**Background**

Builders of conveyors, mixers and packaging machines need to drive slow shafts from a standard 1.5 kW, 1,400 rpm motor. The motor has to stand at right angles to the driven shaft, because there is no room for it in line. We want a worm gear speed reducer that bolts to the machine, carries the motor and slides onto the driven shaft. We expect to sell 20,000 a year at a middle price.

**Goals**

- Turn the driven shaft at 42 to 52 rpm, in either direction.
- Deliver at least 200 N m continuously.
- Carry a side load of 3,500 N at the end of the output shaft.
- Run in rooms from 0 to 40 °C, among dust and splashed water, with no oil change and no leaks.
- Weigh no more than 11 kg, so that one fitter can lift it.

**Constraints**

- Motor: IEC size 90, B5 flange. Pilot 130 mm, four M10 bolts on a 165 mm circle, flange 200 mm across, shaft 24 mm by 50 mm with an 8 mm key.
- Driven shaft: 28 mm with an 8 mm key, passing right through the reducer over a length of 120 mm.
- Conveyor frames are low: the driven shaft may sit at most 100 mm above the mounting feet.
- Length along the motor's axis, without the motor: 230 mm at most.
- Feet: four M10 bolts on 120 by 90 mm.
- Customers already stock torque arms and brackets. Both side faces must take them: faces 57 mm from the middle plane, a 95 mm pilot 3 mm high, and eight M8 threads 14 mm deep on a 115 mm circle.

**Design reasoning**

**What the gears must carry**

At 1,400 rpm, 1.5 kW is 10.2 N m. The speed band allows ratios from 27 to 33, and I take 30:1, which gives 46.7 rpm. Without losses that would be 307 N m, so 200 N m needs an efficiency of at least 65%.

One thread start on 30 teeth or two starts on 60? The worm's advance per turn is set by the wheel's circumference and the ratio, 12.7 mm in both cases, so the lead angle and the sliding are the same. Two starts would only halve the tooth thickness. I choose one start and module 4, with a 7.5° lead angle. With a friction angle of 2° the mesh gives tan 7.5°/tan 9.5° = 79%; I allow 76% with bearings and seals. That makes 10.2 × 30 × 0.76 = 233 N m, and about 360 W of heat.

The shaft centres are 75 mm apart. I estimate the flank pressure there at 300 MPa, against about 334 MPa allowed for centrifugally cast tin bronze. It rises with the power 1.5 of the shrinking centre distance, so at 63 mm it would be about 390 MPa, which is too much.

The wheel's pitch radius is 60.5 mm, so the tooth force along the worm is 233/0.0605 = 3,850 N. About 1,400 N pushes the shafts apart and 700 N acts along the output shaft. Reversing the motor reverses the thrust, so both ends of the worm need a full thrust path.

**Worm on top, motor shaft inside it**

With the worm below the wheel, the 200 mm motor flange would force the worm axis at least 100 mm above the feet and the driven shaft to 175 mm. The limit is 100 mm. With the worm on top, the driven shaft sits at 86 mm, and the wheel dips in the oil and carries it up to the mesh.

A solid worm with a coupling would add at least another 50 mm shaft end. I bore the worm instead, so the motor shaft sits inside the input bearing. The motor face is then 113.5 mm from the output axis and the reducer is 206 mm long, including the heads of the motor bolts shipped in the flange. A coupling would bring it to about 256 mm, over the limit.

**Getting a wrapped wheel past its worm**

The teeth wrap the worm over their full 26 mm width, so the wheel cannot slide in sideways past a worm in its running place. Nor can the worm be screwed in last: everything ahead of its thread would have to stay within 11.3 mm radius, and a 20 mm journal would then have a shoulder only 1.3 mm high for the thrust.

So the worm goes in first and has a slim neck, 20 mm in diameter, on each side of the thread. Drawn back 37 mm toward the motor and lifted 6.5 mm, it lets the 129 mm wheel pass beneath the neck with about 0.5 mm to spare at the thread and at the tail collar. The worm is then screwed home as it sinks into mesh. The housing's tunnel has headroom for this lift.

The neck costs stiffness. Taking the whole 131 mm between bearings as a 20 mm bar, 1,560 N bends it by 1,560 × 131³/(48 × 206,000 × 7,850) = 0.045 mm. The real worm is thicker over much of that length, and DIN 3996 allows about 0.08 mm. About 78 N m at the 20.6 mm thread root is 90 MPa, reversed every turn. The root is drawn sharp, so its radius and fatigue strength must still be worked out.

**The turning parts**

The worm is 31CrMoV9, turned and chased from tempered bar, then nitrided. Nitriding needs no quench, so the thread keeps its shape and only needs polishing; the seats are ground. Carburising would give a deeper skin but would call for thread grinding afterwards.

Bronze is needed only at the teeth, so the wheel is a CuSn12 rim on an iron hub. The hub is sand-cast GJS-600 weighing about 2.1 kg; a steel bar for it, 92 mm by 120 mm, would weigh 6.3 kg. The rim is pressed on with 0.09 mm of interference. Between 20 and 90 °C bronze grows about 0.036 mm more than iron over 85 mm, which takes 40% of that grip. So a ground land centres the rim, 11 mm of straight knurl carries the torque, and a collar sets its place.

The rim is turned from centrifugally cast tube. Its teeth are milled and polished, which I estimate at 45 minutes a rim, or 15,000 machine hours a year. A dedicated hob would need a few minutes, and the tooth gaps run out freely at both faces to allow one later. This is the design's weakest point on cost.

**Box, bearings and seals**

A housing split through the worm's axis would be easy to load, but the joint would cut through bearing seats that hold oil. I use one casting with a side cover in a 135 mm bore, which the wheel passes with 3 mm all round. Iron is 2.7 times as dense as aluminium: with only 1.1 kg in hand, any housing over 0.7 kg would break the mass limit. At this volume housing, cover and motor flange are die-cast A380, with draft, cored-out pads and faces, and 0.5 mm of stock on most machined faces. The fins and ribs come from the same die.

Tapered bearings carry the worm: a 32008 round the hollow input journal and a 30206 at the tail. Tail thrust goes through a support washer and a circlip into the housing; thrust toward the motor goes through a shim and the flange to six M8 screws, about 640 N each. The shim is picked by thickness for 0.05 to 0.1 mm of end play. Two 6010 ball bearings carry the hub, with a shim ring behind each to centre the wheel under the worm.

Three lip seals close the shafts. The cover and flange O-rings, 2 mm cord in 1.5 mm of depth, are squeezed 25%. An end cap and a taper plug close the rest. The fill is 0.57 l of synthetic oil, enough to wet the lowest rollers of the worm's bearings. Bearings, seals, shim rings, circlip, plug and fasteners are bought. Shim and washer are stamped, and the polyethylene bore caps are moulded.

**Order of assembly**

Rear shim ring and bare worm go in first. The wheel, with rim and bearings already pressed on, slides under the neck, and the worm is screwed home. Then come the cover and its eight screws, the worm's bearings, washer and circlip, the chosen shim and the flange. Seals and end cap are pressed in last, followed by oil, plug, bore caps and the loose motor bolts.

**Check against the brief**

- Speed, both directions: met, 46.7 rpm.
- Torque: met by calculation, 233 N m; efficiency and flank pressure to be tested.
- Side load: met for strength. 3,500 N at the shaft's end puts 3,500 × 95.5/71 = 4,700 N on the nearer bearing. If the gear forces line up with it, the total is about 7,100 N: 6.3 MPa on the 80 by 14 mm of seat in contact, where A380 yields at about 160 MPa. The bearing's static rating is 16 kN. Bearing life is then only about (22/7.1)³ million turns, or 10,600 hours. The brief names no life, so the buyer must say if that is enough. The life of the worm's tail bearing, under full thrust at 1,400 rpm, is still to be calculated.
- Mass: met, 9.9 kg against 11 kg.
- Length and shaft height: met, 206 mm of 230 and 86 mm of 100.
- Motor, driven shaft, feet and side faces: met, to the sizes given.
- Continuous running from 0 to 40 °C: to be tested. The box must shed 360 W with the oil no hotter than about 90 °C. That takes 7.2 W per kelvin, to be checked first against fin area and airflow.
- Leaks, dust, splashed water and life without an oil change: to be tested. With no breather I estimate 0.38 bar inside at 90 °C, about the limit for plain lip seals, so a breather or pressure-rated seals must be chosen before release.
- Middle price: not costed; milling the rim must be priced against hobbing.

Two more points stay open. The worm's two housing seats are bored in separate set-ups, both located on the same turned spigot, so their alignment needs a tolerance, not yet set. And the gears can be driven backwards, so they are no brake; a hanging load needs one on the motor, and the buyer must say whether any hangs.

design.py (build123d, millimetres) builds the pieces and their assembly, and ends with product, the parts list, where each made piece names the folder of its shop programs. Its other words: bodies: what moves as one, the first standing still; joins: how the copies of a body hold; joints: a tree, each at 0 in the pose drawn; flexible: thin and springy; couples: gears, screws, belts and cables; order: each copy with the way it comes from, and how far; show: about six seconds of the product at work; stands: false if it is held, hung or bolted down; mounted: what a wall, door or bench holds; yearly: how many are made in a year; spec: the ratings, loads, sizes and flows of such a product; fills: oil, gas, sand, potting or vacuum in a vessel, not drawn.

FILE: design.py
"""Worm gear speed reducer, size 075, 30:1, with a hollow output shaft and an IEC 90 B5 motor flange."""
from functools import cache
from math import atan, copysign, cos, degrees, hypot, pi, radians, sin, sqrt, tan

from build123d import *


CUT = Mode.SUBTRACT
STOCK, CORE_DRAFT, DRAFT, POCKET_DRAFT, EDGE_R, EJECTOR_D = 0.5, 1, 2, 3, 1, 8  # die castings
PLAY, LEAD_IN, BREAK, POINT = 0.04, 1, 0.5, tan(radians(20)) / 2  # spigots, chamfers, a drill's point per diameter
M8, G14 = (8, 1.25, 6.8), (13.16, 1.337, 11.8)  # diameter, pitch, tap drill

# Gear set: one right-hand start, normal module 4
CENTRES, MODULE, TEETH, PRESSURE, LEAD_ANGLE, BACKLASH, CROWNING = 75, 4, 30, 20, 7.5, 0.13, 0.01
LEAD, WORM_R = pi * MODULE / cos(radians(LEAD_ANGLE)), MODULE / sin(radians(LEAD_ANGLE)) / 2
WHEEL_R, TIP_R, ROOT_R = TEETH * LEAD / (2 * pi), WORM_R + MODULE, WORM_R - 1.25 * MODULE
ROOT_GAP, HOLLOW_R = LEAD / 2 - 2 * (WORM_R - ROOT_R) * tan(radians(PRESSURE)), TIP_R + MODULE / 4
THREAD_FULL, THREAD_END = 18, 28
RIM_R, RIM_HALF, RIM_BORE, RIM_TIGHT, THROAT_R = 64.5, 13, 85, 0.09, WORM_R - MODULE
DRAWN_BACK, LIFT = 37, 6.5  # where the worm lies while the wheel passes under its neck

# Rings as bore, outside, width
SEAL = (50, 72, 8)  # DIN 3760
INPUT_SEAL, END_CAP_T, SEAL_TIGHT, TRACK_UNDER = (40, 60, 8), 7, 0.25, 0.1
BEARING, INPUT_BEARING, TAIL_BEARING = (50, 80, 16), (40, 68, 19), (30, 62, 17.25)  # 6010, 32008, 30206
JOURNAL_R, TAIL_R = ((b[0] + 0.012) / 2 for b in (BEARING, TAIL_BEARING))  # k6, pressed
INPUT_R = (INPUT_BEARING[0] + 0.022) / 2  # m6, as this journal is hollow
SEAT_D, INPUT_SEAT_D, TAIL_SEAT_D = (b[1] + 0.02 for b in (BEARING, INPUT_BEARING, TAIL_BEARING))  # H7, sliding
TRACK_R, INPUT_TRACK_R = ((s[0] - TRACK_UNDER) / 2 for s in (SEAL, INPUT_SEAL))  # h11, the bearings slip over them
WHEEL_SHIM = (63, 80, 0.5)  # DIN 988, picked by thickness to set mesh and end play
SHIM, SUPPORT = (61, 67.7, 0.5), (53.5, 61.7, 2.5)  # bores clear the cages: 60 at least behind a 32008, 53 behind a 30206
CLIP_D, CLIP_T, CLIP_GROOVE = 65, 2, 2.15  # DIN 472 for a bore of 62
CORD, GLAND_W, GLAND_DEPTH = 2, 2.8, 1.5  # O-rings and their grooves

# Side faces of a worm box 075 and the cover, from the middle plane
FACE, FACE_R, SPIGOT_D, HUB_HALF, SEAL_AT = 57, 69.2, 95, 60, 50
MOUNT_R, MOUNT_DEPTH, SPOKE_W, WEB = 57.5, 14, 15, 2.5
POCKET_R, POCKET_FLOOR, SLOT_R, SLOT_FLOOR = (50, 66.5), 45, (38.7, 41.7), 52.5
JOINT, LUG_TOP, PLATE_R, LUG_W, SCREW_R, SCALLOP_R = 41.5, 47.5, 69.6, 13, 74, 12.7
SCREW_HOLE, SCREW_L, SCREW_DEPTH = 9, 18, 14
COVER_BORE, COVER_INSIDE, COVER_BORED, COVER_END, COVER_GLAND = 135, 128.5, 32, 33, 37.5
COVER_SPIGOT_R, SHOULDER, SEAT_R, SEAL_STOP_R, PIP = (COVER_BORE - 0.06) / 2, 28, 44, 34, (14, 5.5)
SEAT_FLOOR, HUB_SHOULDER = SHOULDER + BEARING[2], SHOULDER - WHEEL_SHIM[2]

# Housing, about the output axis
HALF, TOP, SIDE, BAR, RELIEF = 86, 119, 53, 10, 2
PAD_L, PAD_IN, FOOT_IN, FOOT_Y, FOOT_HOLE, FOOT_BOSS = 45, 36, 26, 45, 11, 20
RAIL_Y, POCKET_W = (PAD_IN + SIDE) / 2, 12
PAD_POCKETS, BLIND_PAD_POCKETS = ((3, 20), (32, 41)), ((3, 15.5), (18.5, 37))  # from the corner
WALL_Y, WALL_IN, NECK_Y, NECK_X, DECK_IN, TROUGH_W, VALLEY = 30, 27, 21.5, 63, 6.5, 37, (12, 50)
DRUM_R, SKIM_R, CLEAR_R = 72, 81.2, 82
WAIST_R, TUNNEL_R, TAIL_FACE = 27.5, 30, -85
WAIST_BORE_R, FLARE = 21.3, ((21.8, 29), (23.8, 33.5))  # the tunnel widens beyond the upper cover screws
ROOF_R, ROOF_WALL = 19.5, 5.5
TAIL_BOSS, INPUT_BOSS = (-48, 36.5), (55, 39.5)  # where each begins, and its radius
FIN_PITCH, FIN_T, FIN_TOP, FIN_H, FIN_END, SHORT_FIN_END, FLAT_W = 9.5, 2.5, 115, 20, 65.5, 24, 19
RIB_PITCH, RIB_TOP, RIB_L, ARCH_R = 10, 40, 76, 77
CROSS_RIB_X, CROSS_RIB_TOP, RAIL_PAD = 66.5, 116.5, (16, 0.6)
PLUG_X, PLUG_SEAT, PLUG_BOSS, PORT_DEPTH, PLUG_L = 40, 113.5, 21, 14, 10  # Rp 1/4 port

# Motor flange, IEC 90 B5, from the housing's end face
FLANGE_R, FLANGE_BACK, FLANGE_H, RECESS_D, RECESS_DEPTH = 100, 18, 27.5, 130.04, 4  # recess 130 G7
BOLT_R, BOLT_HOLE, BOLT_L, NUT, NUT_SINK, NOTCH = 82.5, 11, 35, (16, 8.4), 4, (12, 5)
BELL_R, BELL_KNEE, GUSSET_R = (50, 63), 5.5, 90
FLANGE_FLOOR, FLANGE_SPIGOT, FLANGE_GLAND, FLANGE_BORE, INPUT_SEAL_AT = 7, 7, -3.2, 55, 3
FLANGE_SCREW_R, FLANGE_SCREW_L, FLANGE_SCREW_DEPTH, SEAL_BOSS = 41, 20, 15, 12
CAGE_ROOM = (60.2, 4.5)  # in the spigot, behind the 32008
FLANGE_SCREW_ANGLES = (-144, -90, -36, 36, 90, 144)  # from the top

# Shafts, with keyways to DIN 6885
BORE, SOCKET = 28.02, 24.03  # H8 and F7
SOCKET_DRILL, SOCKET_FLOOR, CHIP_ROOM, KEY_W, KEY_DEPTH = 22, 61, (32, 4), 8, 3.3
HUB_R, COLLAR_R, COLLAR_T, RIM_SEAT_R = 28.5, 46, 4, (RIM_BORE + RIM_TIGHT) / 2
KNURL_FROM, CHIP_GROOVE = 2, (2, 1)  # the rim's seat is ground up to the groove, and straight-knurled from there to the collar
WORM_END, WORM_TAIL, TAIL_SEAT, NECK_R, NECK_END, COLLARS_R = 108, -71, -54, 10, 45, (18, 23)
INPUT_SEAT = HALF - FLANGE_SPIGOT - SHIM[2] - INPUT_BEARING[2]
INPUT_BORED, INPUT_TRACK = INPUT_SEAT + 2, INPUT_SEAT + INPUT_BEARING[2] + 1
CLIP_AT = TAIL_SEAT - TAIL_BEARING[2] - SUPPORT[2] - CLIP_T

# Bore cap
CAP_D, CAP_T, TAB_W, TAB_END, TAB_ANGLE = 46.5, 1.2, 5, 30, 42
CAP_SKIRT, CAP_TIGHT, CAP_RIBS, CAP_RIB_D = 8, 0.3, 12, 1


def turned(points, mode=Mode.ADD, plane=Plane.XY):
    """Revolves an outline of (radius, height) about the plane's normal."""
    with BuildSketch(Plane(plane.origin, plane.x_dir, -plane.y_dir)) as outline:
        Polygon(*points, align=None)
    revolve(outline.sketch, Axis(plane.origin, plane.z_dir), mode=mode)


def drafted(sketch, height, taper, edge=0):
    """An extrusion up or down from the XY plane, whose walls lean in and whose far edges may be rounded."""
    solids, neutral = [], Plane((0, 0, 0), z_dir=(0, 0, height))
    for face in sketch.sketch.faces():
        with BuildPart() as part:
            extrude(face, height, dir=(0, 0, 1))
            draft(part.faces().filter_by(Plane.XY, reverse=True), neutral, taper)
            if edge:
                fillet(part.edges().group_by(Axis.Z)[-1 if height > 0 else 0], edge)
        solids += part.solids()
    return Part(solids)


def rounds(plane, places, d, height, taper=0):
    """Round bosses or holes, from the plane along its normal."""
    with BuildPart() as one:
        turned([(0, 0), (d / 2, 0), (d / 2 - abs(height) * tan(radians(taper)), height), (0, height)])
    return [plane * Pos(*place) * one.part for place in places]


def tapped(plane, places, thread, depth):
    """Blind threads, drilled two pitches deeper with a 140 degree point."""
    d, pitch, drill = thread
    floor = -depth - 2 * pitch
    with BuildPart() as one:
        turned([(0, 0), (d / 2, 0), (d / 2, -depth), (drill / 2, -depth), (drill / 2, floor), (0, floor - drill * POINT)])
    return [plane * Pos(*place) * one.part for place in places]


def circle_of(radius, count, start=0):
    return [(radius * cos(a), radius * sin(a)) for a in (radians(start + 360 * k / count) for k in range(count))]


def gland(r, bore, middle):
    """The outline of an O-ring groove in a spigot of radius r, going up."""
    root, low, high = bore / 2 - GLAND_DEPTH, middle - GLAND_W / 2, middle + GLAND_W / 2
    return [(r, low), (root, low), (root, high), (r, high)]


CENTRE = [(0, 0)]
MOUNTS, SCREWS = circle_of(MOUNT_R, 8), circle_of(SCREW_R, 8, 22.5)
BOLTS, FLANGE_SCREWS = circle_of(BOLT_R, 4, 45), [circle_of(FLANGE_SCREW_R, 1, a)[0] for a in FLANGE_SCREW_ANGLES]
FRONT, REAR = Plane.XZ, Plane((0, 0, 0), (-1, 0, 0), (0, 1, 0))
TUNNEL, PORT = Plane((0, 0, CENTRES), (0, 0, 1), (1, 0, 0)), Plane((PLUG_X, 0, PLUG_SEAT))
# Each pair of mounting pads as a plane at its corner of the housing; the motor flange hides the last pair
PADS = [Plane((u * HALF, 0, z), *ways) for u in (-1, 1) for v, z in ((-1, -HALF), (1, TOP))
        for ways in (((-u, 0, 0), (0, 0, v)), ((0, 0, -v), (u, 0, 0)))]
DRILLED_PADS, FEET = PADS[:-1], [(FOOT_IN, -FOOT_Y), (FOOT_IN, FOOT_Y)]


@cache
def side_face():
    """What is added and what is cored out for the pocketed face that cover and housing both have."""
    top = FACE + STOCK
    with BuildSketch() as block:
        Circle(FACE_R)
        with Locations(SCREWS):
            Circle(SCALLOP_R, mode=CUT)
        fillet(block.vertices(), 2.5)
    with BuildSketch() as pockets:
        Circle(POCKET_R[1])
        Circle(POCKET_R[0], mode=CUT)
        with PolarLocations(MOUNT_R, 8):
            Rectangle(30, SPOKE_W, mode=CUT)
        with PolarLocations(MOUNT_R, 8, 22.5):
            Rectangle(30, WEB, mode=CUT)
            Circle(EJECTOR_D / 2, mode=CUT)
        with Locations(SCREWS):
            Circle(SCALLOP_R + WEB, mode=CUT)
        fillet(pockets.vertices(), 1.1)
    with BuildSketch() as slots:
        Circle(SLOT_R[1])
        Circle(SLOT_R[0], mode=CUT)
        with PolarLocations(SLOT_R[0], 4):
            Rectangle(10, WEB, mode=CUT)
    with BuildSketch() as wells:  # core out the ring under the spigot
        Circle(POCKET_R[0] - 2)
        Circle(SEAT_R, mode=CUT)
        with PolarLocations(SEAT_R, 8):
            Rectangle(12, 4, mode=CUT)
    with BuildSketch() as pips, PolarLocations(MOUNT_R + 1, 8):  # wall the blind threads off from the oil
        SlotCenterToCenter(2, PIP[0])
    seat, seal, floor, stop = BEARING[1] / 2 - STOCK, SEAL[1] / 2 - STOCK, SEAT_FLOOR - STOCK, SEAL_AT + STOCK
    with BuildPart() as bore:
        turned([(0, SHOULDER), (seat + 0.2, SHOULDER), (seat - 0.2, floor), (SEAL_STOP_R - 0.4, floor), (SEAL_STOP_R, stop),
                (seal - 0.2, stop), (seal + 0.2, HUB_HALF + STOCK), (0, HUB_HALF + STOCK)])
    metal = [Pos(Z=LUG_TOP) * drafted(block, top - LUG_TOP, DRAFT),
             Pos(Z=JOINT) * drafted(pips, -PIP[1], 8),
             *rounds(Plane.XY.offset(top), CENTRE, SPIGOT_D + 2 * STOCK, HUB_HALF - FACE, DRAFT),
             *rounds(Plane.XY.offset(JOINT), CENTRE, 2 * SEAT_R, SHOULDER - JOINT, DRAFT)]
    hollows = [Pos(Z=top) * drafted(pockets, POCKET_FLOOR - top, DRAFT, 0.5), bore.part,
               Pos(Z=HUB_HALF + STOCK) * Rot(Z=45) * drafted(slots, SLOT_FLOOR - HUB_HALF - STOCK, DRAFT),
               Pos(Z=JOINT) * drafted(wells, 11, POCKET_DRAFT),
               *rounds(Plane.XY.offset(top), MOUNTS, M8[2] - 0.1, -MOUNT_DEPTH - 2.9, 1.2)]
    return metal, hollows


def side_face_cuts():
    """Bearing seat, seal seat, spigot, face and threads of a worm box 075."""
    seat, seal, spigot = SEAT_D / 2, SEAL[1] / 2, (SPIGOT_D - PLAY) / 2
    with BuildPart() as cut:
        turned([(0, SHOULDER), (seat + LEAD_IN, SHOULDER), (seat, SHOULDER + LEAD_IN), (seat, SEAT_FLOOR), (HUB_R, SEAT_FLOOR),
                (HUB_R, SEAL_AT), (seal, SEAL_AT), (seal, HUB_HALF - LEAD_IN),
                (seal + LEAD_IN, HUB_HALF), (spigot, HUB_HALF), (spigot, FACE), (PLATE_R, FACE),
                (PLATE_R, HUB_HALF + 1), (0, HUB_HALF + 1)])
    return [cut.part, *tapped(Plane.XY.offset(FACE), MOUNTS, M8, MOUNT_DEPTH)]


def tunnel_cores():
    """The rooms that two slides leave in the worm's tunnel, meeting over the wheel; they stand back from both cones."""
    cores = []
    for end, step, d in ((TAIL_FACE, TAIL_SEAT + 2, TAIL_BEARING[1]), (HALF + STOCK, INPUT_SEAT - 1, INPUT_BEARING[1])):
        with BuildSketch() as oil_way:  # from the wheel chamber to the bearing
            Circle(d / 2 - 0.8)
            with Locations((-16, 0)):
                Rectangle(d, d - 17, align=(Align.MAX, Align.CENTER), mode=Mode.INTERSECT)
        with BuildPart() as core:
            add(TUNNEL.offset(step) * drafted(oil_way, -0.5 * step, DRAFT))
            add(rounds(TUNNEL, [(LIFT, 0)], 2 * ROOF_R, step, -CORE_DRAFT))  # headroom for the lifted worm
            turned([(0, 0), (WAIST_BORE_R, 0), *((r, copysign(x, step)) for r, x in FLARE), (TUNNEL_R - 5, 0.9 * step),
                    (TUNNEL_R - 1, step), (d / 2 - 0.8, step), (d / 2 - 0.3, end), (0, end)], plane=TUNNEL)
        cores.append(core.part)
    return cores


def both_sides(*shapes):
    return [*shapes, *(Rot(Z=180) * shape for shape in shapes)]


def fin(length, height):
    """A drafted fin with a rounded crest at z = 0."""
    with BuildPart() as part:
        with BuildSketch(Plane.XY.offset(-height)):
            SlotOverall(length, FIN_T + 2 * height * tan(radians(DRAFT)))
        extrude(amount=height, taper=DRAFT)
        fillet(part.edges().group_by(Axis.Z)[-1], EDGE_R)
    return part.part


def recess(left, right, low, floor):
    """A drafted hollow in each side of the housing, from a height up to the top bar."""
    with BuildPart() as part:
        with BuildSketch(), Locations((left, low)):
            RectangleRounded(right - left, TOP - BAR - low, 3, align=Align.MIN)
        extrude(amount=SIDE - floor, taper=DRAFT)
        fillet(part.edges().group_by(Axis.Z)[-1], 1.5)
    rear = FRONT.offset(-SIDE) * part.part
    return [rear, rear.mirror(FRONT)]


def side_frame():
    """One side wall, with its frame of bars and raised corner pads."""
    middle = (0, (TOP - HALF) / 2)
    with BuildPart() as part:
        for inset, y in ((55, WALL_IN - 1.2), (DECK_IN, WALL_IN), (DECK_IN, PAD_IN - 0.4), (-2, PAD_IN), (-2, SIDE + 1)):
            with BuildSketch(FRONT.offset(y)), Locations(middle):
                Rectangle(2 * (HALF - inset), TOP + HALF - 2 * inset)
        loft(ruled=True)
        with BuildSketch(FRONT) as outline:
            with Locations(middle):
                Rectangle(2 * (HALF + STOCK), TOP + HALF + 2 * STOCK)
                for start, across, along in ((0, 2 * HALF, TOP + HALF), (90, TOP + HALF, 2 * HALF)):
                    with PolarLocations(across / 2, 2, start):
                        Trapezoid(along - 2 * PAD_L + 1, 2 * RELIEF, 70, rotation=90, mode=CUT)
            fillet(outline.vertices(), 1.5)
        extrude(amount=SIDE, mode=Mode.INTERSECT)
        fillet(part.edges().group_by(Axis.Y)[0], EDGE_R)
    return part.part


def housing_frame():
    """Both side frames, and the finned deck that ties them."""
    deck, inner = TOP - DECK_IN, HALF - DECK_IN
    with BuildPart() as part:
        with Locations((0, 0, deck)):
            Box(2 * inner, 2 * WALL_Y, deck - CENTRES + RIB_PITCH, align=(Align.CENTER, Align.CENTER, Align.MAX))
        with BuildSketch() as trough:
            Rectangle(2 * inner - 2, TROUGH_W)
            with Locations((-(FIN_END + inner) / 2, 0)):
                Rectangle(*VALLEY)
            fillet(trough.vertices(), 2)
        add(Pos(Z=deck) * drafted(trough, -FIN_H, DRAFT), mode=CUT)
        with Locations(((TAIL_BOSS[0] + INPUT_BOSS[0]) / 2, 0, CENTRES - 22)):  # ties tunnel and drum
            Box(INPUT_BOSS[0] - TAIL_BOSS[0] + 6, WALL_IN + WALL_Y, 26)
        with BuildSketch() as wall:
            Rectangle(2 * PAD_IN + 2, 60, align=(Align.CENTER, Align.MAX))
        add([Plane.YZ * Pos(0, FIN_TOP, way * inner) * drafted(wall, way * 3, POCKET_DRAFT) for way in (-1, 1)])
        # Top fins: the middle three stop short of the oil plug, the others leave a flat between them
        middle, outer = [(-FIN_END, SHORT_FIN_END)], [(-FIN_END, -FLAT_W / 2), (FLAT_W / 2, FIN_END)]
        add(both_sides(side_frame()) + [Pos((a + b) / 2, k * FIN_PITCH, FIN_TOP) * fin(b - a, FIN_H)
                                        for k in range(-3, 4) for a, b in (outer if abs(k) > 1 else middle)])
        add(both_sides(Pos(CROSS_RIB_X, 0, CROSS_RIB_TOP) * Rot(Z=90) * fin(2 * PAD_IN + 5, FIN_H)))
        add([*recess(BAR - HALF, HALF - BAR, BAR - HALF, WALL_Y), *recess(-NECK_X, HALF - BAR, CENTRES - RIB_PITCH - 1, NECK_Y)], mode=CUT)
    return part.part


def housing_body():
    """Waisted worm tunnel and wheel drum, with their bosses, ribs and fins, still solid."""
    (x0, r0), (x1, r1), inner = TAIL_BOSS, INPUT_BOSS, HALF - DECK_IN
    with BuildPart() as plate:  # a fin that runs round both ends and the bottom
        for half, y in ((30, -FIN_T), (inner, -FIN_T / 2), (inner, FIN_T / 2), (30, FIN_T)):
            with BuildSketch(FRONT.offset(y)):
                Rectangle(2 * half, 2 * half)
        loft(ruled=True)
        split(bisect_by=Plane.XY.offset(50), keep=Keep.BOTTOM)
    with BuildSketch() as lug:
        with Locations((FLANGE_SCREW_R, 0)):
            Trapezoid(16, 15, 87, rotation=-90)
        fillet(lug.vertices().group_by(Axis.X)[-1], 7)
    with BuildSketch() as arch:  # behind the cover's top lug
        SlotArc(Edge.make_circle(ARCH_R, start_angle=70, end_angle=110), FIN_T)
    with BuildPart() as part:
        with BuildSketch(FRONT.shift_origin(TUNNEL.origin)) as tunnel:
            with BuildLine():
                Polyline((x0, TUNNEL_R), (x0 - 1, r0), (TAIL_FACE, r0 - 0.7), (TAIL_FACE, 0),
                         (HALF + STOCK, 0), (HALF + STOCK, r1 - 0.7), (x1 + 1, r1), (x1, TUNNEL_R))
                Spline((x1, TUNNEL_R), (0, WAIST_R), (x0, TUNNEL_R))
            make_face()
            fillet(tunnel.vertices().filter_by_position(Axis.X, -NECK_X, NECK_X), 1.5)
        revolve(axis=Axis(TUNNEL.origin, TUNNEL.z_dir))
        turned([(0, -LUG_TOP), (FACE_R + 0.2, -LUG_TOP), (PLATE_R, PIP[1] - JOINT), (DRUM_R - 0.2, 1 - COVER_END), (DRUM_R + 0.4, 0),
                (DRUM_R - 0.4, JOINT + STOCK), (0, JOINT + STOCK)], plane=FRONT)  # the drum steps in at the back
        add(rounds(TUNNEL.offset(x0 - 2), [(LIFT + ROOF_WALL / 2, 0)], 2 * ROOF_R + ROOF_WALL, x1 - x0 + 4))  # under the fins
        # Bosses for oil plug, cover screws, ejectors and flange screws
        bosses = rounds(PORT.offset(STOCK), CENTRE, PLUG_BOSS, -12, -POCKET_DRAFT)
        bosses.append(FRONT.offset(JOINT + STOCK) * drafted(arch, NECK_Y - JOINT, -CORE_DRAFT))
        for d, places in ((LUG_W + 1, SCREWS), (EJECTOR_D, circle_of(SCREW_R, 4, 45) + [(0, SCREW_R + 1.5)])):
            for x, z in places:
                foot = (NECK_Y if z > CENTRES - RIB_PITCH else WALL_Y) - 1
                bosses += rounds(FRONT.offset(JOINT + STOCK), [(x, z)], d, foot - JOINT, -DRAFT)
        for angle in FLANGE_SCREW_ANGLES:
            start = x1 if abs(angle) > 90 else NECK_X + 1
            bosses.append(TUNNEL.offset(start) * Rot(Z=angle) * drafted(lug, HALF + STOCK - start, CORE_DRAFT))
        ties = [p for p in circle_of(inner, 4, 21) + circle_of(inner, 4, -21) if p[1] < DRUM_R]  # from screw bosses to bars
        bosses += rounds(FRONT.offset(WALL_Y - 1), ties, 9, 10, DRAFT)
        # Side ribs as row, middle and length: four from bar to bar, three over the tunnel, two of them short
        rows = [*((k, 0, 2 * inner - 1) for k in range(-4, 0)), (0, 7 - RIB_L / 2, 14), (0, RIB_L / 2 - 7, 14), (1, 0, RIB_L)]
        ribs = [FRONT * Pos(x, CENTRES + k * RIB_PITCH, RIB_TOP) * fin(length, RIB_TOP + 0.5 - (NECK_Y if k > -2 else WALL_Y))
                for k, x, length in rows]
        add([*bosses, *both_sides(*ribs), *(Pos(Y=k * FIN_PITCH) * plate.part for k in range(-2, 3))])
    return part.part


def pad_pockets(spans, holes=()):
    """Pockets that core out a pair of pads round their holes' bosses, mitred toward the corner."""
    with BuildSketch() as mouths:
        for a, b in spans:
            with Locations(((a + b) / 2, 0)), GridLocations(0, 2 * RAIL_Y, 1, 2):
                Rectangle(b - a, POCKET_W)
        for hole in holes:
            with Locations(hole):
                Circle(FOOT_BOSS / 2, mode=CUT)
        fillet(mouths.vertices(), 1.5)
    with BuildPart() as part:
        add(Pos(Z=STOCK) * drafted(mouths, -DECK_IN, 4, 0.8))
        split(bisect_by=Plane((4, 0, 0), z_dir=(1, 0, 1)))
    return part.part


def housing_casting():
    """The housing as it leaves the die, with stock on the faces that are machined."""
    seat, pockets = FRONT.offset(JOINT + STOCK), pad_pockets(PAD_POCKETS, FEET)
    with BuildSketch() as grooves, GridLocations(0, 2 * RAIL_Y, 1, 2):
        RectangleRounded(RIB_L, POCKET_W, 1.5)
    with BuildSketch() as rail_pads, GridLocations(0, 2 * SIDE - 4.2, 1, 2):
        Rectangle(RAIL_PAD[0], 2)
    with BuildPart() as part:
        add([housing_frame(), Pos(Z=TOP - RELIEF) * drafted(rail_pads, RAIL_PAD[1], 10)])
        add(rounds(FRONT.offset(SIDE), CENTRE, 2 * CLEAR_R, JOINT - STOCK - SIDE, DRAFT), mode=CUT)  # room for the cover
        add(housing_body())
        add(rounds(seat, CENTRE, COVER_BORE - 0.6, -2 * JOINT - STOCK, CORE_DRAFT) + tunnel_cores(), mode=CUT)
        metal, hollows = side_face()  # the back repeats the cover's face
        add([REAR * shape for shape in metal])
        add([*(REAR * shape for shape in hollows), Pos(Z=TOP - RELIEF + 1) * drafted(grooves, -5, 5),
             *(pad * pockets for pad in DRILLED_PADS), PADS[-1] * pad_pockets(BLIND_PAD_POCKETS),
             *(lead for pad in DRILLED_PADS for lead in rounds(pad.offset(STOCK), FEET, FOOT_HOLE - 0.6, -DECK_IN, POCKET_DRAFT)),
             *rounds(seat, SCREWS, M8[2] - 0.6, -SCREW_DEPTH, DRAFT),
             *(rounds(TUNNEL.offset(HALF + STOCK), [p], M8[2] - 0.2, -28 if p[0] < -1 else -18, 1.5)[0] for p in FLANGE_SCREWS),
             *rounds(PORT.offset(STOCK), CENTRE, G14[2] - 0.6, -10, POCKET_DRAFT)], mode=CUT)
    return part.part


def make_housing():
    tail, head, cover, groove = TAIL_SEAT_D / 2, INPUT_SEAT_D / 2, COVER_BORE / 2, CLIP_D / 2
    with BuildPart() as seats:
        turned([(0, TAIL_FACE), (tail + LEAD_IN, TAIL_FACE), (tail, TAIL_FACE + LEAD_IN), (tail, CLIP_AT), (groove, CLIP_AT),
                (groove, CLIP_AT + CLIP_GROOVE), (tail, CLIP_AT + CLIP_GROOVE), (tail, TAIL_SEAT), (0, TAIL_SEAT)], plane=TUNNEL)
        turned([(0, INPUT_BORED), (head, INPUT_BORED), (head, HALF - LEAD_IN), (head + LEAD_IN, HALF), (0, HALF)], plane=TUNNEL)
        turned([(0, COVER_BORED), (cover, COVER_BORED), (cover, JOINT - LEAD_IN), (cover + LEAD_IN, JOINT),
                (SKIM_R, JOINT), (SKIM_R, JOINT + 1), (0, JOINT + 1)], plane=FRONT)
    with BuildPart() as part:
        add(housing_casting())
        with Locations((0, 0, (TOP - HALF) / 2)):
            Box(2 * HALF, 4 * SIDE, TOP + HALF, mode=Mode.INTERSECT)
        add([seats.part, *(REAR * cut for cut in side_face_cuts()),
             *(hole for pad in DRILLED_PADS for hole in rounds(pad, FEET, FOOT_HOLE, -BAR - 1)),
             *tapped(FRONT.offset(JOINT), SCREWS, M8, SCREW_DEPTH),
             *tapped(TUNNEL.offset(HALF), FLANGE_SCREWS, M8, FLANGE_SCREW_DEPTH),
             *rounds(PORT, CENTRE, PLUG_BOSS + 1, 1), *rounds(PORT, CENTRE, G14[0], -PORT_DEPTH)], mode=CUT)
    return part.part


def cover_casting():
    with BuildSketch() as plate:
        Circle(PLATE_R)
        with PolarLocations(0, 4):
            SlotArc(Edge.make_circle(SCREW_R, start_angle=-22.5, end_angle=22.5), LUG_W + 2 * STOCK)
        fillet([v for v in plate.vertices() if hypot(v.X, v.Y) < PLATE_R + 1], 3)
    metal, hollows = side_face()
    spigot = COVER_BORE / 2 + STOCK
    with BuildPart() as part:
        add(Pos(Z=JOINT - STOCK) * drafted(plate, LUG_TOP - JOINT + STOCK, DRAFT))
        add(rounds(Plane.XY.offset(JOINT - STOCK), CENTRE, 2 * spigot, COVER_END - JOINT, CORE_DRAFT))
        add(rounds(Plane.XY.offset(COVER_END - STOCK), CENTRE, COVER_INSIDE, JOINT - COVER_END + STOCK, DRAFT), mode=CUT)
        add(metal)
        add(hollows, mode=CUT)
    return part.part


def make_cover():
    spigot, rim = COVER_SPIGOT_R, SCREW_R + LUG_W / 2
    with BuildPart() as part:
        add(cover_casting())
        turned([(SEAT_R + 1, COVER_END), (spigot - 0.5, COVER_END), (spigot, COVER_END + LEAD_IN), *gland(spigot, COVER_BORE, COVER_GLAND),
                (spigot, JOINT), (rim, JOINT), (rim, LUG_TOP - BREAK), (rim - 2 * BREAK, LUG_TOP + BREAK), (HALF, FACE),
                (HALF, SHOULDER), (SEAT_R + 1, SHOULDER)], CUT)
        add(side_face_cuts() + rounds(Plane.XY.offset(JOINT), SCREWS, SCREW_HOLE, LUG_TOP - JOINT), mode=CUT)
    return part.part


def flange_casting():
    top, spigot, seal = FLANGE_H + STOCK, INPUT_BEARING[1] / 2 + STOCK, INPUT_SEAL[1] / 2 - STOCK
    wall, floor, lip = RECESS_D / 2 - STOCK, top - RECESS_DEPTH, INPUT_SEAL_AT + STOCK
    cage, cage_end = CAGE_ROOM[0] / 2, CAGE_ROOM[1] - FLANGE_SPIGOT
    with BuildSketch() as pockets:  # in the motor face
        Circle(FLANGE_R - 3.5)
        Circle(RECESS_D / 2 + 4, mode=CUT)
        with PolarLocations(BOLT_R, 12, 15):
            Rectangle(40, WEB, mode=CUT)
        with PolarLocations(BOLT_R, 4, 45):
            RegularPolygon(NUT[0] / 2 + 5, 6, major_radius=False, mode=CUT)
        fillet(pockets.vertices(), 1.5)
    with BuildSketch() as traps, PolarLocations(BOLT_R, 4, 45):  # keep the nuts from turning
        RegularPolygon(NUT[0] / 2 + 0.5, 6, major_radius=False)
    with BuildSketch() as notches, PolarLocations(FLANGE_R, 2, 90):  # to prise the motor off
        Rectangle(12, NOTCH[0])
    with BuildSketch() as spokes, PolarLocations((BELL_R[0] + GUSSET_R) / 2, 6):
        Rectangle(GUSSET_R - BELL_R[0] + 4, 4)
    with BuildPart() as gussets:
        turned([(BELL_R[0] + 1, BELL_KNEE + 1.5), (GUSSET_R, FLANGE_BACK), (BELL_R[0] + 1, FLANGE_BACK)])
        add(Pos(Z=FLANGE_BACK) * drafted(spokes, BELL_KNEE - FLANGE_BACK, POCKET_DRAFT), mode=Mode.INTERSECT)
    with BuildPart() as part:
        with BuildSketch(Plane.XZ) as bell:
            Polygon((0, -FLANGE_SPIGOT - STOCK), (spigot - 0.15, -FLANGE_SPIGOT - STOCK), (spigot + 0.15, -STOCK),
                    (BELL_R[0] - 0.5, -STOCK), (BELL_R[0], BELL_KNEE), (BELL_R[1], FLANGE_BACK),
                    (FLANGE_R + 0.7, FLANGE_BACK), (FLANGE_R + 0.3, top), (0, top), align=None)
            fillet([v for v in bell.vertices() if v.Y > 0 and 0 < v.X < GUSSET_R], 2)
        revolve()
        add(gussets.part)
        turned([(0, -FLANGE_SPIGOT - STOCK), (cage + 0.3, -FLANGE_SPIGOT - STOCK), (cage, cage_end),
                (FLANGE_BORE / 2 + 0.4, cage_end), (FLANGE_BORE / 2, lip),
                (seal - 0.2, lip), (seal + 0.2, SEAL_BOSS), (seal + 3.8, SEAL_BOSS), (seal + 4.2, FLANGE_FLOOR),
                (BELL_R[0] - 5, FLANGE_FLOOR), (BELL_R[1] - 2, floor), (wall - 0.15, floor), (wall + 0.15, top), (0, top)], CUT)
        add([Pos(Z=top) * drafted(pockets, -NOTCH[1] - 1, 4, 0.8), Pos(Z=top) * drafted(notches, -NOTCH[1] - STOCK, 4),
             Pos(Z=FLANGE_BACK) * drafted(traps, NUT_SINK, 4),
             *rounds(Plane.XY.offset(FLANGE_FLOOR), FLANGE_SCREWS, 14, 6, -POCKET_DRAFT),
             *rounds(Plane.XY.offset(FLANGE_FLOOR), FLANGE_SCREWS, SCREW_HOLE - 0.6, -3, POCKET_DRAFT)], mode=CUT)
    return part.part


def make_flange():
    spigot, seal, wall, floor = (INPUT_BEARING[1] - PLAY) / 2, INPUT_SEAL[1] / 2, RECESS_D / 2, FLANGE_H - RECESS_DEPTH
    with BuildPart() as part:
        add(flange_casting())
        turned([(0, -FLANGE_SPIGOT), (spigot - 0.5, -FLANGE_SPIGOT), (spigot, LEAD_IN - FLANGE_SPIGOT),
                *gland(spigot, INPUT_BEARING[1], FLANGE_GLAND), (spigot, 0), (FLANGE_R - 1.5, 0), (FLANGE_R - 1.5, FLANGE_BACK - 0.5),
                (FLANGE_R, FLANGE_BACK + 1), (FLANGE_R, FLANGE_H - BREAK), (FLANGE_R - BREAK, FLANGE_H), (wall + BREAK, FLANGE_H),
                (wall, FLANGE_H - BREAK), (wall, floor), (seal + 1, floor), (seal + 1, SEAL_BOSS + LEAD_IN), (seal, SEAL_BOSS - LEAD_IN),
                (seal, INPUT_SEAL_AT), (0, INPUT_SEAL_AT)], Mode.INTERSECT)
        add(rounds(Plane.XY, BOLTS, BOLT_HOLE, FLANGE_H) + rounds(Plane.XY, FLANGE_SCREWS, SCREW_HOLE, FLANGE_FLOOR), mode=CUT)
    return part.part


WORM_OUTLINE = [  # tail journal, collar, neck, thread with bevelled ends, neck, collar, input journal, seal track
    (TAIL_R - 0.5, WORM_TAIL), (TAIL_R, WORM_TAIL + 1), (TAIL_R, TAIL_SEAT),
    (COLLARS_R[0], TAIL_SEAT), (COLLARS_R[0], TAIL_SEAT + 3), (NECK_R, -NECK_END), (NECK_R, -THREAD_END),
    (TIP_R, -THREAD_FULL), (TIP_R, THREAD_FULL), (NECK_R, THREAD_END), (NECK_R, NECK_END), (COLLARS_R[1], INPUT_SEAT - 6),
    (COLLARS_R[1], INPUT_SEAT), (INPUT_R, INPUT_SEAT), (INPUT_R, INPUT_TRACK), (INPUT_TRACK_R, INPUT_TRACK + 1),
    (INPUT_TRACK_R, WORM_END - 2), (INPUT_TRACK_R - 1, WORM_END)]


def keyway(bore, low, high):
    with Locations((0, 0, low)):
        Box(bore / 2 + KEY_DEPTH, KEY_W, high - low, align=(Align.MIN, Align.CENTER, Align.MIN), mode=CUT)


def make_worm():
    # Straight-sided flanks, cut to size, nitrided without a quench and polished, not carburised and thread-ground
    flare = (TIP_R + 0.5 - ROOT_R) * tan(radians(PRESSURE))
    with BuildPart() as gap:
        with BuildLine() as path:
            Helix(LEAD, LEAD, WORM_R)
        with BuildSketch(Plane.XZ):
            Polygon((ROOT_R, -ROOT_GAP / 2), (TIP_R + 0.5, -ROOT_GAP / 2 - flare), (TIP_R + 0.5, ROOT_GAP / 2 + flare),
                    (ROOT_R, ROOT_GAP / 2), align=None)
        sweep(path=path.line, is_frenet=True)
    r, room, key_end = SOCKET / 2, CHIP_ROOM[0] / 2, SOCKET_FLOOR + CHIP_ROOM[1]
    with BuildPart() as part:  # the socket takes the 24 x 50 shaft of an IEC 90 motor
        turned([(0, WORM_TAIL), *WORM_OUTLINE, (r + BREAK, WORM_END), (r, WORM_END - BREAK), (r, key_end), (room, key_end),
                (room, SOCKET_FLOOR), (SOCKET_DRILL / 2, SOCKET_FLOOR), (SOCKET_DRILL / 2, SOCKET_FLOOR - 1),
                (0, SOCKET_FLOOR - 1 - SOCKET_DRILL * POINT)])
        for turn in range(-3, 3):
            add(Pos(Z=turn * LEAD) * gap.part, mode=CUT)
        keyway(SOCKET, SOCKET_FLOOR + 1, WORM_END)
    return part.part


HUB_END = [  # lead-in, seal track, journal and bearing shoulder
    (TRACK_R - 0.8, HUB_HALF), (TRACK_R, HUB_HALF - 1.5), (TRACK_R, SEAT_FLOOR + 1), (JOURNAL_R, SEAT_FLOOR),
    (JOURNAL_R, HUB_SHOULDER), (HUB_R, HUB_SHOULDER)]
HUB_MIDDLE = [  # the rim's seat from its lead-in to its collar
    (HUB_R, -RIM_HALF), (RIM_SEAT_R - BREAK, -RIM_HALF), (RIM_SEAT_R, 2 - RIM_HALF), (RIM_SEAT_R, RIM_HALF),
    (COLLAR_R, RIM_HALF), (COLLAR_R, RIM_HALF + COLLAR_T), (HUB_R, RIM_HALF + COLLAR_T)]


def make_hub():
    r, (width, depth) = BORE / 2, CHIP_GROOVE
    end = [(r, HUB_HALF - BREAK), (r + BREAK, HUB_HALF), *HUB_END]
    with BuildPart() as part:  # the bore takes a keyed shaft of 28
        turned([*((r, -z) for r, z in end), *HUB_MIDDLE, *end[::-1]])
        keyway(BORE, -HUB_HALF, HUB_HALF)
        add(Pos(Z=KNURL_FROM - width) * make_ring(2 * (RIM_SEAT_R - depth), 2 * COLLAR_R, width), mode=CUT)
    return part.part


def worm_trace(z):
    """From tip to root, the flank that the worm rolls out of the wheel at z from its middle plane, with backlash and clearance."""
    tip, root, slope, points = sqrt((TIP_R + 0.3) ** 2 - z**2), sqrt(HOLLOW_R**2 - z**2), tan(radians(PRESSURE)), []
    play = BACKLASH / 2 + CROWNING * (z / RIM_HALF) ** 2
    for depth, share, rounding in [*((ROOT_R + (tip - ROOT_R) * k / 5, 1, 0) for k in range(6)), (tip, 0.6, 0), (root, 0, 0.8)]:
        r = hypot(depth, z)
        flank = LEAD / 4 + play - (r - WORM_R) * slope - rounding + LEAD * atan(z / depth) / (2 * pi)
        contact = share * (depth + WHEEL_R - CENTRES) / (slope * depth / r + LEAD * z / (2 * pi * r**2))
        points.append(Vector(CENTRES - depth, contact).rotate(Axis.Z, degrees((flank - contact) / WHEEL_R)))
    return points


def make_rim():
    # The teeth wrap the worm from face to face
    # Pressed onto the hub's knurl up to its collar, not cast onto it
    with BuildPart() as gap:
        for z in range(-RIM_HALF - 1, RIM_HALF + 2, 2):
            with BuildSketch(Plane.XY.offset(z)):
                with BuildLine():
                    left, right = Spline(worm_trace(z)), Spline([(p.X, -p.Y) for p in worm_trace(-z)])
                    Line(left @ 0, right @ 0)
                    Line(left @ 1, right @ 1)
                make_face()
        loft()
    with BuildPart() as part:
        with BuildSketch(Plane.XZ) as blank:
            with Locations((RIM_BORE / 2, 0)):
                Rectangle(RIM_R - RIM_BORE / 2, 2 * RIM_HALF, align=(Align.MIN, Align.CENTER))
            chamfer(blank.vertices(), LEAD_IN)
            with Locations((CENTRES, 0)):
                Circle(THROAT_R, mode=CUT)
        revolve()
        with PolarLocations(0, TEETH, 180 / TEETH):
            add(gap.part, mode=CUT)
    return part.part


def make_bore_cap():
    r = BORE / 2 - 0.1
    ribs = circle_of((BORE + CAP_TIGHT - CAP_RIB_D) / 2, CAP_RIBS)
    with BuildPart() as part:
        with BuildSketch():
            Circle(CAP_D / 2)
            SlotCenterPoint((CAP_D / 2, 0), (TAB_END - TAB_W / 2, 0), TAB_W)
        extrude(amount=CAP_T)
        turned([(r, 0), (r - 0.1, -5), (r - 0.4, -CAP_SKIRT), (r - 1.2, -CAP_SKIRT), (r - 1.35, 0)])
        add(rounds(Plane.XY, ribs, CAP_RIB_D, -3) + rounds(Plane.XY.offset(-3), ribs, CAP_RIB_D, -2, 9))  # crush ribs
    return part.part


def make_ring(bore, outside, width, edge=0):
    with BuildPart() as part:
        turned([(bore / 2, 0), (outside / 2, 0), (outside / 2, width), (bore / 2, width)])
        if edge:
            chamfer(part.edges().filter_by(GeomType.CIRCLE), edge)
    return part.part


def make_shim():
    return make_ring(*SHIM)  # picked by thickness for 0.05 to 0.1 of end play


def make_support_washer():
    return make_ring(*SUPPORT)


# Bought parts


def make_ball_bearing(bore, outside, width, ball):
    """The grooved inner ring, and the outer ring with the room that balls and cage sweep."""
    pitch, land = (bore + outside) / 2, bore + 0.32 * (outside - bore)
    with BuildPart() as inner:
        add(make_ring(bore, land, width, BREAK))
        with Locations((0, 0, width / 2)):
            Torus(pitch / 2, ball / 2 + 0.02, mode=CUT)
    with BuildPart() as outer:
        add(make_ring(land + 0.4, outside, width, BREAK))
        with Locations((0, 0, width / 2)):
            Torus(pitch / 2, ball / 2)
    return inner.part, outer.part


def make_taper_bearing(bore, outside, width, cone_width, cup_width):
    """The cone with its rollers, back face on z = 0, and the cup."""
    r, mouth = bore / 2, outside / 2 - 1.5
    race = [(mouth, width - cup_width), (mouth - cup_width * tan(radians(14)), width)]
    with BuildPart() as cone:
        turned([(r, BREAK), (r + BREAK, 0), (r + 7, 0), (mouth - 0.05, width - cup_width),
                (mouth - 0.05 - (cup_width - 2) * tan(radians(14)), width - 2), (r + 3, cone_width - 3), (r + 3, cone_width), (r, cone_width)])
    with BuildPart() as cup:
        turned([*race, (outside / 2, width), (outside / 2, width - cup_width)])
    return cone.part, cup.part


def make_seal(bore, outside, width):
    r, rim = (bore - TRACK_UNDER) / 2, (outside + SEAL_TIGHT) / 2
    with BuildPart() as part:
        turned([(r, 1), (r + 2.5, 1), (r + 2.5, width - 2.5), (rim - 2, width - 2.5), (rim - 2, 0), (rim, 0), (rim, width),
                (r + 3.5, width), (r + 2.5, width - 0.8), (r, width - 0.3)])
    return part.part


def make_end_cap():
    r = (TAIL_BEARING[1] + SEAL_TIGHT) / 2
    with BuildPart() as part:
        turned([(0, 0), (r, 0), (r, END_CAP_T), (r - 2, END_CAP_T), (r - 2, 2), (0, 2)])
    return part.part


def make_o_ring(bore):
    with BuildPart() as part:
        Torus(bore / 2 - GLAND_DEPTH + CORD / 2, CORD / 2)
    return part.part


def make_circlip():
    with BuildPart() as part:
        with BuildSketch():
            Circle(CLIP_D / 2)
            with Locations((1, 0)):
                Circle(CLIP_D / 2 - 4.5, mode=CUT)
            with PolarLocations(CLIP_D / 2 - 5, 2, -15, 60):
                Circle(3.5)
                Circle(1.25, mode=CUT)
            Rectangle(CLIP_D, 8, align=(Align.MIN, Align.CENTER), mode=CUT)
        extrude(amount=CLIP_T)
    return part.part


def make_plug():
    with BuildPart() as part:
        Cylinder(G14[0] / 2, PLUG_L, align=(Align.CENTER, Align.CENTER, Align.MAX))
        chamfer(part.edges().filter_by(GeomType.CIRCLE), 0.6)
        with BuildSketch():
            RegularPolygon(3.5, 6, major_radius=False)
        extrude(amount=-5, mode=CUT)
    return part.part


def make_socket_screw(d, length, head, height, socket):
    with BuildPart() as part:
        turned([(0, -length), (d / 2 - 0.6, -length), (d / 2, 0.6 - length), (d / 2, 0), (head / 2, 0),
                (head / 2, height - 0.6), (head / 2 - 0.6, height), (0, height)])
        with BuildSketch(Plane.XY.offset(height)):
            RegularPolygon(socket / 2, 6, major_radius=False)
        extrude(amount=-0.66 * socket, mode=CUT)
    return part.part


def hexagon(height):
    """A chamfered M10 hexagon on z = 0."""
    flats = NUT[0] / 2
    with BuildPart() as part:
        with BuildSketch():
            RegularPolygon(flats, 6, major_radius=False)
        extrude(amount=height)
        turned([(0, 0), (flats - 0.2, 0), (flats + 1.5, 1), (flats + 1.5, height - 1), (flats - 0.2, height), (0, height)], Mode.INTERSECT)
    return part.part


def make_bolt():
    with BuildPart() as part:
        add(hexagon(6.4))
        turned([(0, 0), (5, 0), (5, 0.6 - BOLT_L), (4.4, -BOLT_L), (0, -BOLT_L)])
    return part.part


def make_nut():
    with BuildPart() as part:
        add(hexagon(NUT[1]))
        Hole(5)
    return part.part

if __name__ == "__main__":
    box = Pos(Z=HALF)
    front, rear, tunnel, port = (box * plane.location for plane in (FRONT, REAR, TUNNEL, PORT))
    sides, flange, tail = (front, rear), tunnel * Pos(Z=HALF), tunnel * Pos(Z=TAIL_SEAT) * Rot(X=180)
    bolt_places = [flange * place for place in PolarLocations(BOLT_R, 4, 45)]
    inner, outer = make_ball_bearing(*BEARING, 8.7)
    input_cone, input_cup = make_taper_bearing(*INPUT_BEARING, 19, 14.5)
    tail_cone, tail_cup = make_taper_bearing(*TAIL_BEARING, 16, 14)
    seal, cap, bolt, nut = make_seal(*SEAL), make_bore_cap(), make_bolt(), make_nut()
    cover_screw, flange_screw = make_socket_screw(8, SCREW_L, 13, 5, 6), make_socket_screw(8, FLANGE_SCREW_L, 13, 8, 6)
    assembly = Compound(children=[
        box * make_housing(),  # Housing-1
        front * make_cover(),  # Side cover-1
        flange * make_flange(),  # Motor flange-1
        tunnel * make_worm(),  # Worm-1
        front * make_hub(),  # Wheel hub-1
        front * make_rim(),  # Wheel rim-1
        *[side * Pos(Z=HUB_HALF) * Rot(Z=TAB_ANGLE) * cap for side in sides],  # Bore cap
        *[side * Pos(Z=HUB_SHOULDER) * inner for side in sides],  # Output bearing inner
        *[side * Pos(Z=HUB_SHOULDER) * outer for side in sides],  # Output bearing outer
        *[side * Pos(Z=HUB_SHOULDER + BEARING[2]) * make_ring(*WHEEL_SHIM) for side in sides],  # Wheel shim
        *[side * Pos(Z=SEAL_AT) * seal for side in sides],  # Output seal
        tunnel * Pos(Z=INPUT_SEAT) * input_cone,  # Input bearing cone-1
        tunnel * Pos(Z=INPUT_SEAT) * input_cup,  # Input bearing cup-1
        flange * Pos(Z=-FLANGE_SPIGOT - SHIM[2]) * make_shim(),  # Shim-1
        flange * Pos(Z=INPUT_SEAL_AT) * make_seal(*INPUT_SEAL),  # Input seal-1
        tail * tail_cone,  # Tail bearing cone-1
        tail * tail_cup,  # Tail bearing cup-1
        tail * Pos(Z=TAIL_BEARING[2]) * make_support_washer(),  # Support washer-1
        tunnel * Pos(Z=CLIP_AT) * make_circlip(),  # Circlip-1
        tunnel * Pos(Z=TAIL_FACE + LEAD_IN) * make_end_cap(),  # End cap-1
        front * Pos(Z=COVER_GLAND) * make_o_ring(COVER_BORE),  # Cover O-ring-1
        flange * Pos(Z=FLANGE_GLAND) * make_o_ring(INPUT_BEARING[1]),  # Flange O-ring-1
        *[front * Pos(*place, LUG_TOP) * cover_screw for place in SCREWS],  # Cover screw
        *[flange * Pos(*place, FLANGE_FLOOR) * flange_screw for place in FLANGE_SCREWS],  # Flange screw
        *[place * Pos(Z=FLANGE_H) * bolt for place in bolt_places],  # Motor bolt
        *[place * Pos(Z=FLANGE_BACK + NUT_SINK - NUT[1]) * nut for place in bolt_places],  # Motor nut
        port * make_plug(),  # Oil plug-1
    ])


def copies(name, count):
    return [f"{name}-{k + 1}" for k in range(count)]


def put(names, way, travel, **more):
    return {"put": names, "from": way, "travel": travel, **more}


def male(thread, length):
    return [{"male": True, "d": thread[0], "pitch": thread[1], "from": [0, 0, 0], "to": [0, 0, -length]}]


BLUE, YELLOW_ZINC = "#1238b8 paint", "#c9b565 zinc steel"
NITRILE, STEEL = {"material": "rubber NBR", "finish": "black rubber"}, {"material": "bearing steel 100Cr6", "finish": "steel"}
RIGHT, LEFT, NEAR, FAR, ABOVE, BELOW = [1, 0, 0], [-1, 0, 0], [0, -1, 0], [0, 1, 0], [0, 0, 1], [0, 0, -1]
OUTPUT_AT, INPUT_AT = [0, 0, HALF], [0, 0, HALF + CENTRES]

product = {
    "name": "Worm gear speed reducer 075, 30:1",
    "yearly": 20000,
    "pieces": {
        # Mounting faces, seats and threads are masked and stay bare
        "Housing": {"folder": "housing", "material": "aluminium A380", "finish": BLUE},
        "Side cover": {"folder": "side_cover", "material": "aluminium A380", "finish": BLUE},
        "Motor flange": {"folder": "motor_flange", "material": "aluminium A380", "finish": BLUE},
        "Worm": {"folder": "worm", "material": "nitriding steel 31CrMoV9", "finish": "steel"},
        "Wheel hub": {"folder": "wheel_hub", "material": "ductile iron GJS-600", "finish": "steel"},
        "Wheel rim": {"folder": "wheel_rim", "material": "bronze CuSn12", "finish": "bronze"},
        "Bore cap": {"folder": "bore_cap", "material": "LDPE", "finish": "#f2ee3c plastic"},
        "Shim": {"folder": "shim", "material": "steel DC01", "finish": "steel"},
        "Support washer": {"folder": "support_washer", "material": "steel DC01", "finish": "steel"},
        "Output bearing inner": {"bought": "BEARING 6010"},
        "Output bearing outer": {"bought": "BEARING 6010"},  # open, with its balls
        "Input bearing cone": {"bought": "tapered roller bearing 32008", **STEEL},
        "Input bearing cup": {"bought": "tapered roller bearing 32008", **STEEL},
        "Tail bearing cone": {"bought": "tapered roller bearing 30206", **STEEL},
        "Tail bearing cup": {"bought": "tapered roller bearing 30206", **STEEL},
        "Wheel shim": {"bought": "shim ring DIN 988 63x80x0.5", "material": "steel DC01", "finish": "steel"},
        "Circlip": {"bought": "circlip DIN 472 62x2", "material": "spring steel", "finish": "blackened steel", "flexible": True},
        "Output seal": {"bought": "radial shaft seal DIN 3760 AS 50x72x8", **NITRILE},
        "Input seal": {"bought": "radial shaft seal DIN 3760 AS 40x60x8", **NITRILE},
        "End cap": {"bought": "end cap seal 62x7", **NITRILE},
        "Cover O-ring": {"bought": "ORING 132x2", **NITRILE},
        "Flange O-ring": {"bought": "ORING 65x2", **NITRILE},
        # Cover and flange screws go in with a sealing thread locker
        "Cover screw": {"bought": "low head socket screw DIN 6912 M8x18", "material": "bolt steel 23MnB4",
                        "finish": YELLOW_ZINC, "threads": male(M8, SCREW_L)},
        "Flange screw": {"bought": "ISO4762 M8x20", "finish": YELLOW_ZINC},
        "Motor bolt": {"bought": "ISO4017 M10x35", "finish": YELLOW_ZINC},
        "Motor nut": {"bought": "ISO4032 M10", "finish": YELLOW_ZINC},
        # The plug seals on its taper thread with sealant, and is painted over after filling
        "Oil plug": {"bought": "taper screw plug DIN 906 R1/4", "material": "cold-heading steel C10C", "finish": BLUE,
                     "threads": male(G14, PLUG_L)},
    },
    "bodies": {
        "housing": ["Housing-1"],
        "worm": ["Worm-1", "Input bearing cone-1", "Tail bearing cone-1"],
        "wheel": ["Wheel hub-1", "Wheel rim-1", *copies("Output bearing inner", 2), *copies("Bore cap", 2)],
    },
    # The bore caps are for shipping, and are pulled out by their tabs before use
    "joins": [[a, b, "press"] for a, b in (
        ("Wheel rim-1", "Wheel hub-1"), ("Bore cap-1", "Wheel hub-1"), ("Bore cap-2", "Wheel hub-1"),
        ("Output bearing inner-1", "Wheel hub-1"), ("Output bearing inner-2", "Wheel hub-1"),
        ("Input bearing cone-1", "Worm-1"), ("Tail bearing cone-1", "Worm-1"), ("End cap-1", "Housing-1"),
        ("Output seal-1", "Side cover-1"), ("Output seal-2", "Housing-1"), ("Input seal-1", "Motor flange-1"))],
    "joints": [
        {"name": "input", "type": "hinge", "on": "housing", "moves": "worm", "at": INPUT_AT, "axis": RIGHT},
        {"name": "output", "type": "hinge", "on": "housing", "moves": "wheel", "at": OUTPUT_AT, "axis": NEAR},
    ],
    "couples": [{"follows": "output", "drive": "input", "ratio": 1 / TEETH, "between": ["Wheel rim-1", "Worm-1"]}],
    "order": [
        {"put": ["Housing-1"]},
        put(["Wheel shim-2"], NEAR, 110),
        put(["Worm-1"], RIGHT, 170),
        {"group": "wheel", "steps": [
            {"put": ["Wheel hub-1"]}, put(["Wheel rim-1"], FAR, 80),
            put(["Output bearing inner-1", "Output bearing outer-1"], NEAR, 40),
            put(["Output bearing inner-2", "Output bearing outer-2"], FAR, 40)]},
        # The wheel slides in under the worm's neck without touching it; the worm is then screwed home as it sinks into mesh
        put(["@wheel"], NEAR, 125, aside={"Worm-1": [DRAWN_BACK, 0, LIFT]}),
        {"group": "cover", "steps": [{"put": ["Side cover-1"]}, put(["Cover O-ring-1"], FAR, 20), put(["Wheel shim-1"], FAR, 20)]},
        put(["@cover"], NEAR, 40),
        put(copies("Cover screw", 8), NEAR, 35),
        # Each cone is pressed on while an anvil, centred in the opposite bore, backs the worm's other end
        put(["Input bearing cone-1", "Input bearing cup-1"], RIGHT, 60),
        put(["Tail bearing cone-1", "Tail bearing cup-1"], LEFT, 40),
        put(["Support washer-1"], LEFT, 25),
        put(["Circlip-1"], LEFT, 20),
        put(["Shim-1"], RIGHT, 40),
        {"group": "flange", "steps": [{"put": ["Motor flange-1"]}, put(["Flange O-ring-1"], LEFT, 15)]},
        put(["@flange"], RIGHT, 40),
        put(copies("Flange screw", 6), RIGHT, 50),
        put(["Output seal-1"], NEAR, 20),
        put(["Output seal-2"], FAR, 20),
        put(["Input seal-1"], RIGHT, 35),
        put(["End cap-1"], LEFT, 20),
        put(["Oil plug-1"], ABOVE, 30),
        put(["Bore cap-1"], NEAR, 20),
        put(["Bore cap-2"], FAR, 20),
        {"put": ["Motor nut-1", "Motor nut-2"], "path": [[-8, 0, 0], [0, -60, 0]]},
        {"put": ["Motor nut-3", "Motor nut-4"], "path": [[-8, 0, 0], [0, 60, 0]]},
        put(copies("Motor bolt", 4), RIGHT, 45),
    ],
    "show": [{"move": {"input": 180 * TEETH}, "seconds": 6, "steady": True}],
    # Filled for life, up to the lowest rollers of the worm's bearings
    "fills": [{"in": "Housing-1", "of": "synthetic oil", "litres": 0.57}],
    "stands": False, "mounted": ["Housing-1"],
    "spec": {
        "mates": [["Motor flange-1", "IEC 90 B5 input"], ["Worm-1", "keyed hub 24"], ["Wheel hub-1", "keyed hub 28"],
                  ["Side cover-1", "worm box 075"], ["Housing-1", "worm box 075"]],
        "work": [{"drive": "input", "by": "motor", "out": "output", "travel": 360 / TEETH, "newtons": 233000, "rated": 10230}],
        "loads": [{"joint": "output", "newton_metres": 233}, {"in": "Housing-1", "bar": 0.4},
                  {"on": "Wheel hub-1", "newtons": 4000, "way": BELOW, "at": [0, -SEAL_AT, HALF - BORE / 2]},
                  {"on": "Motor flange-1", "newtons": 200, "way": BELOW}],
        "size": [206, 200, 261], "grams": 9900,
    },
}
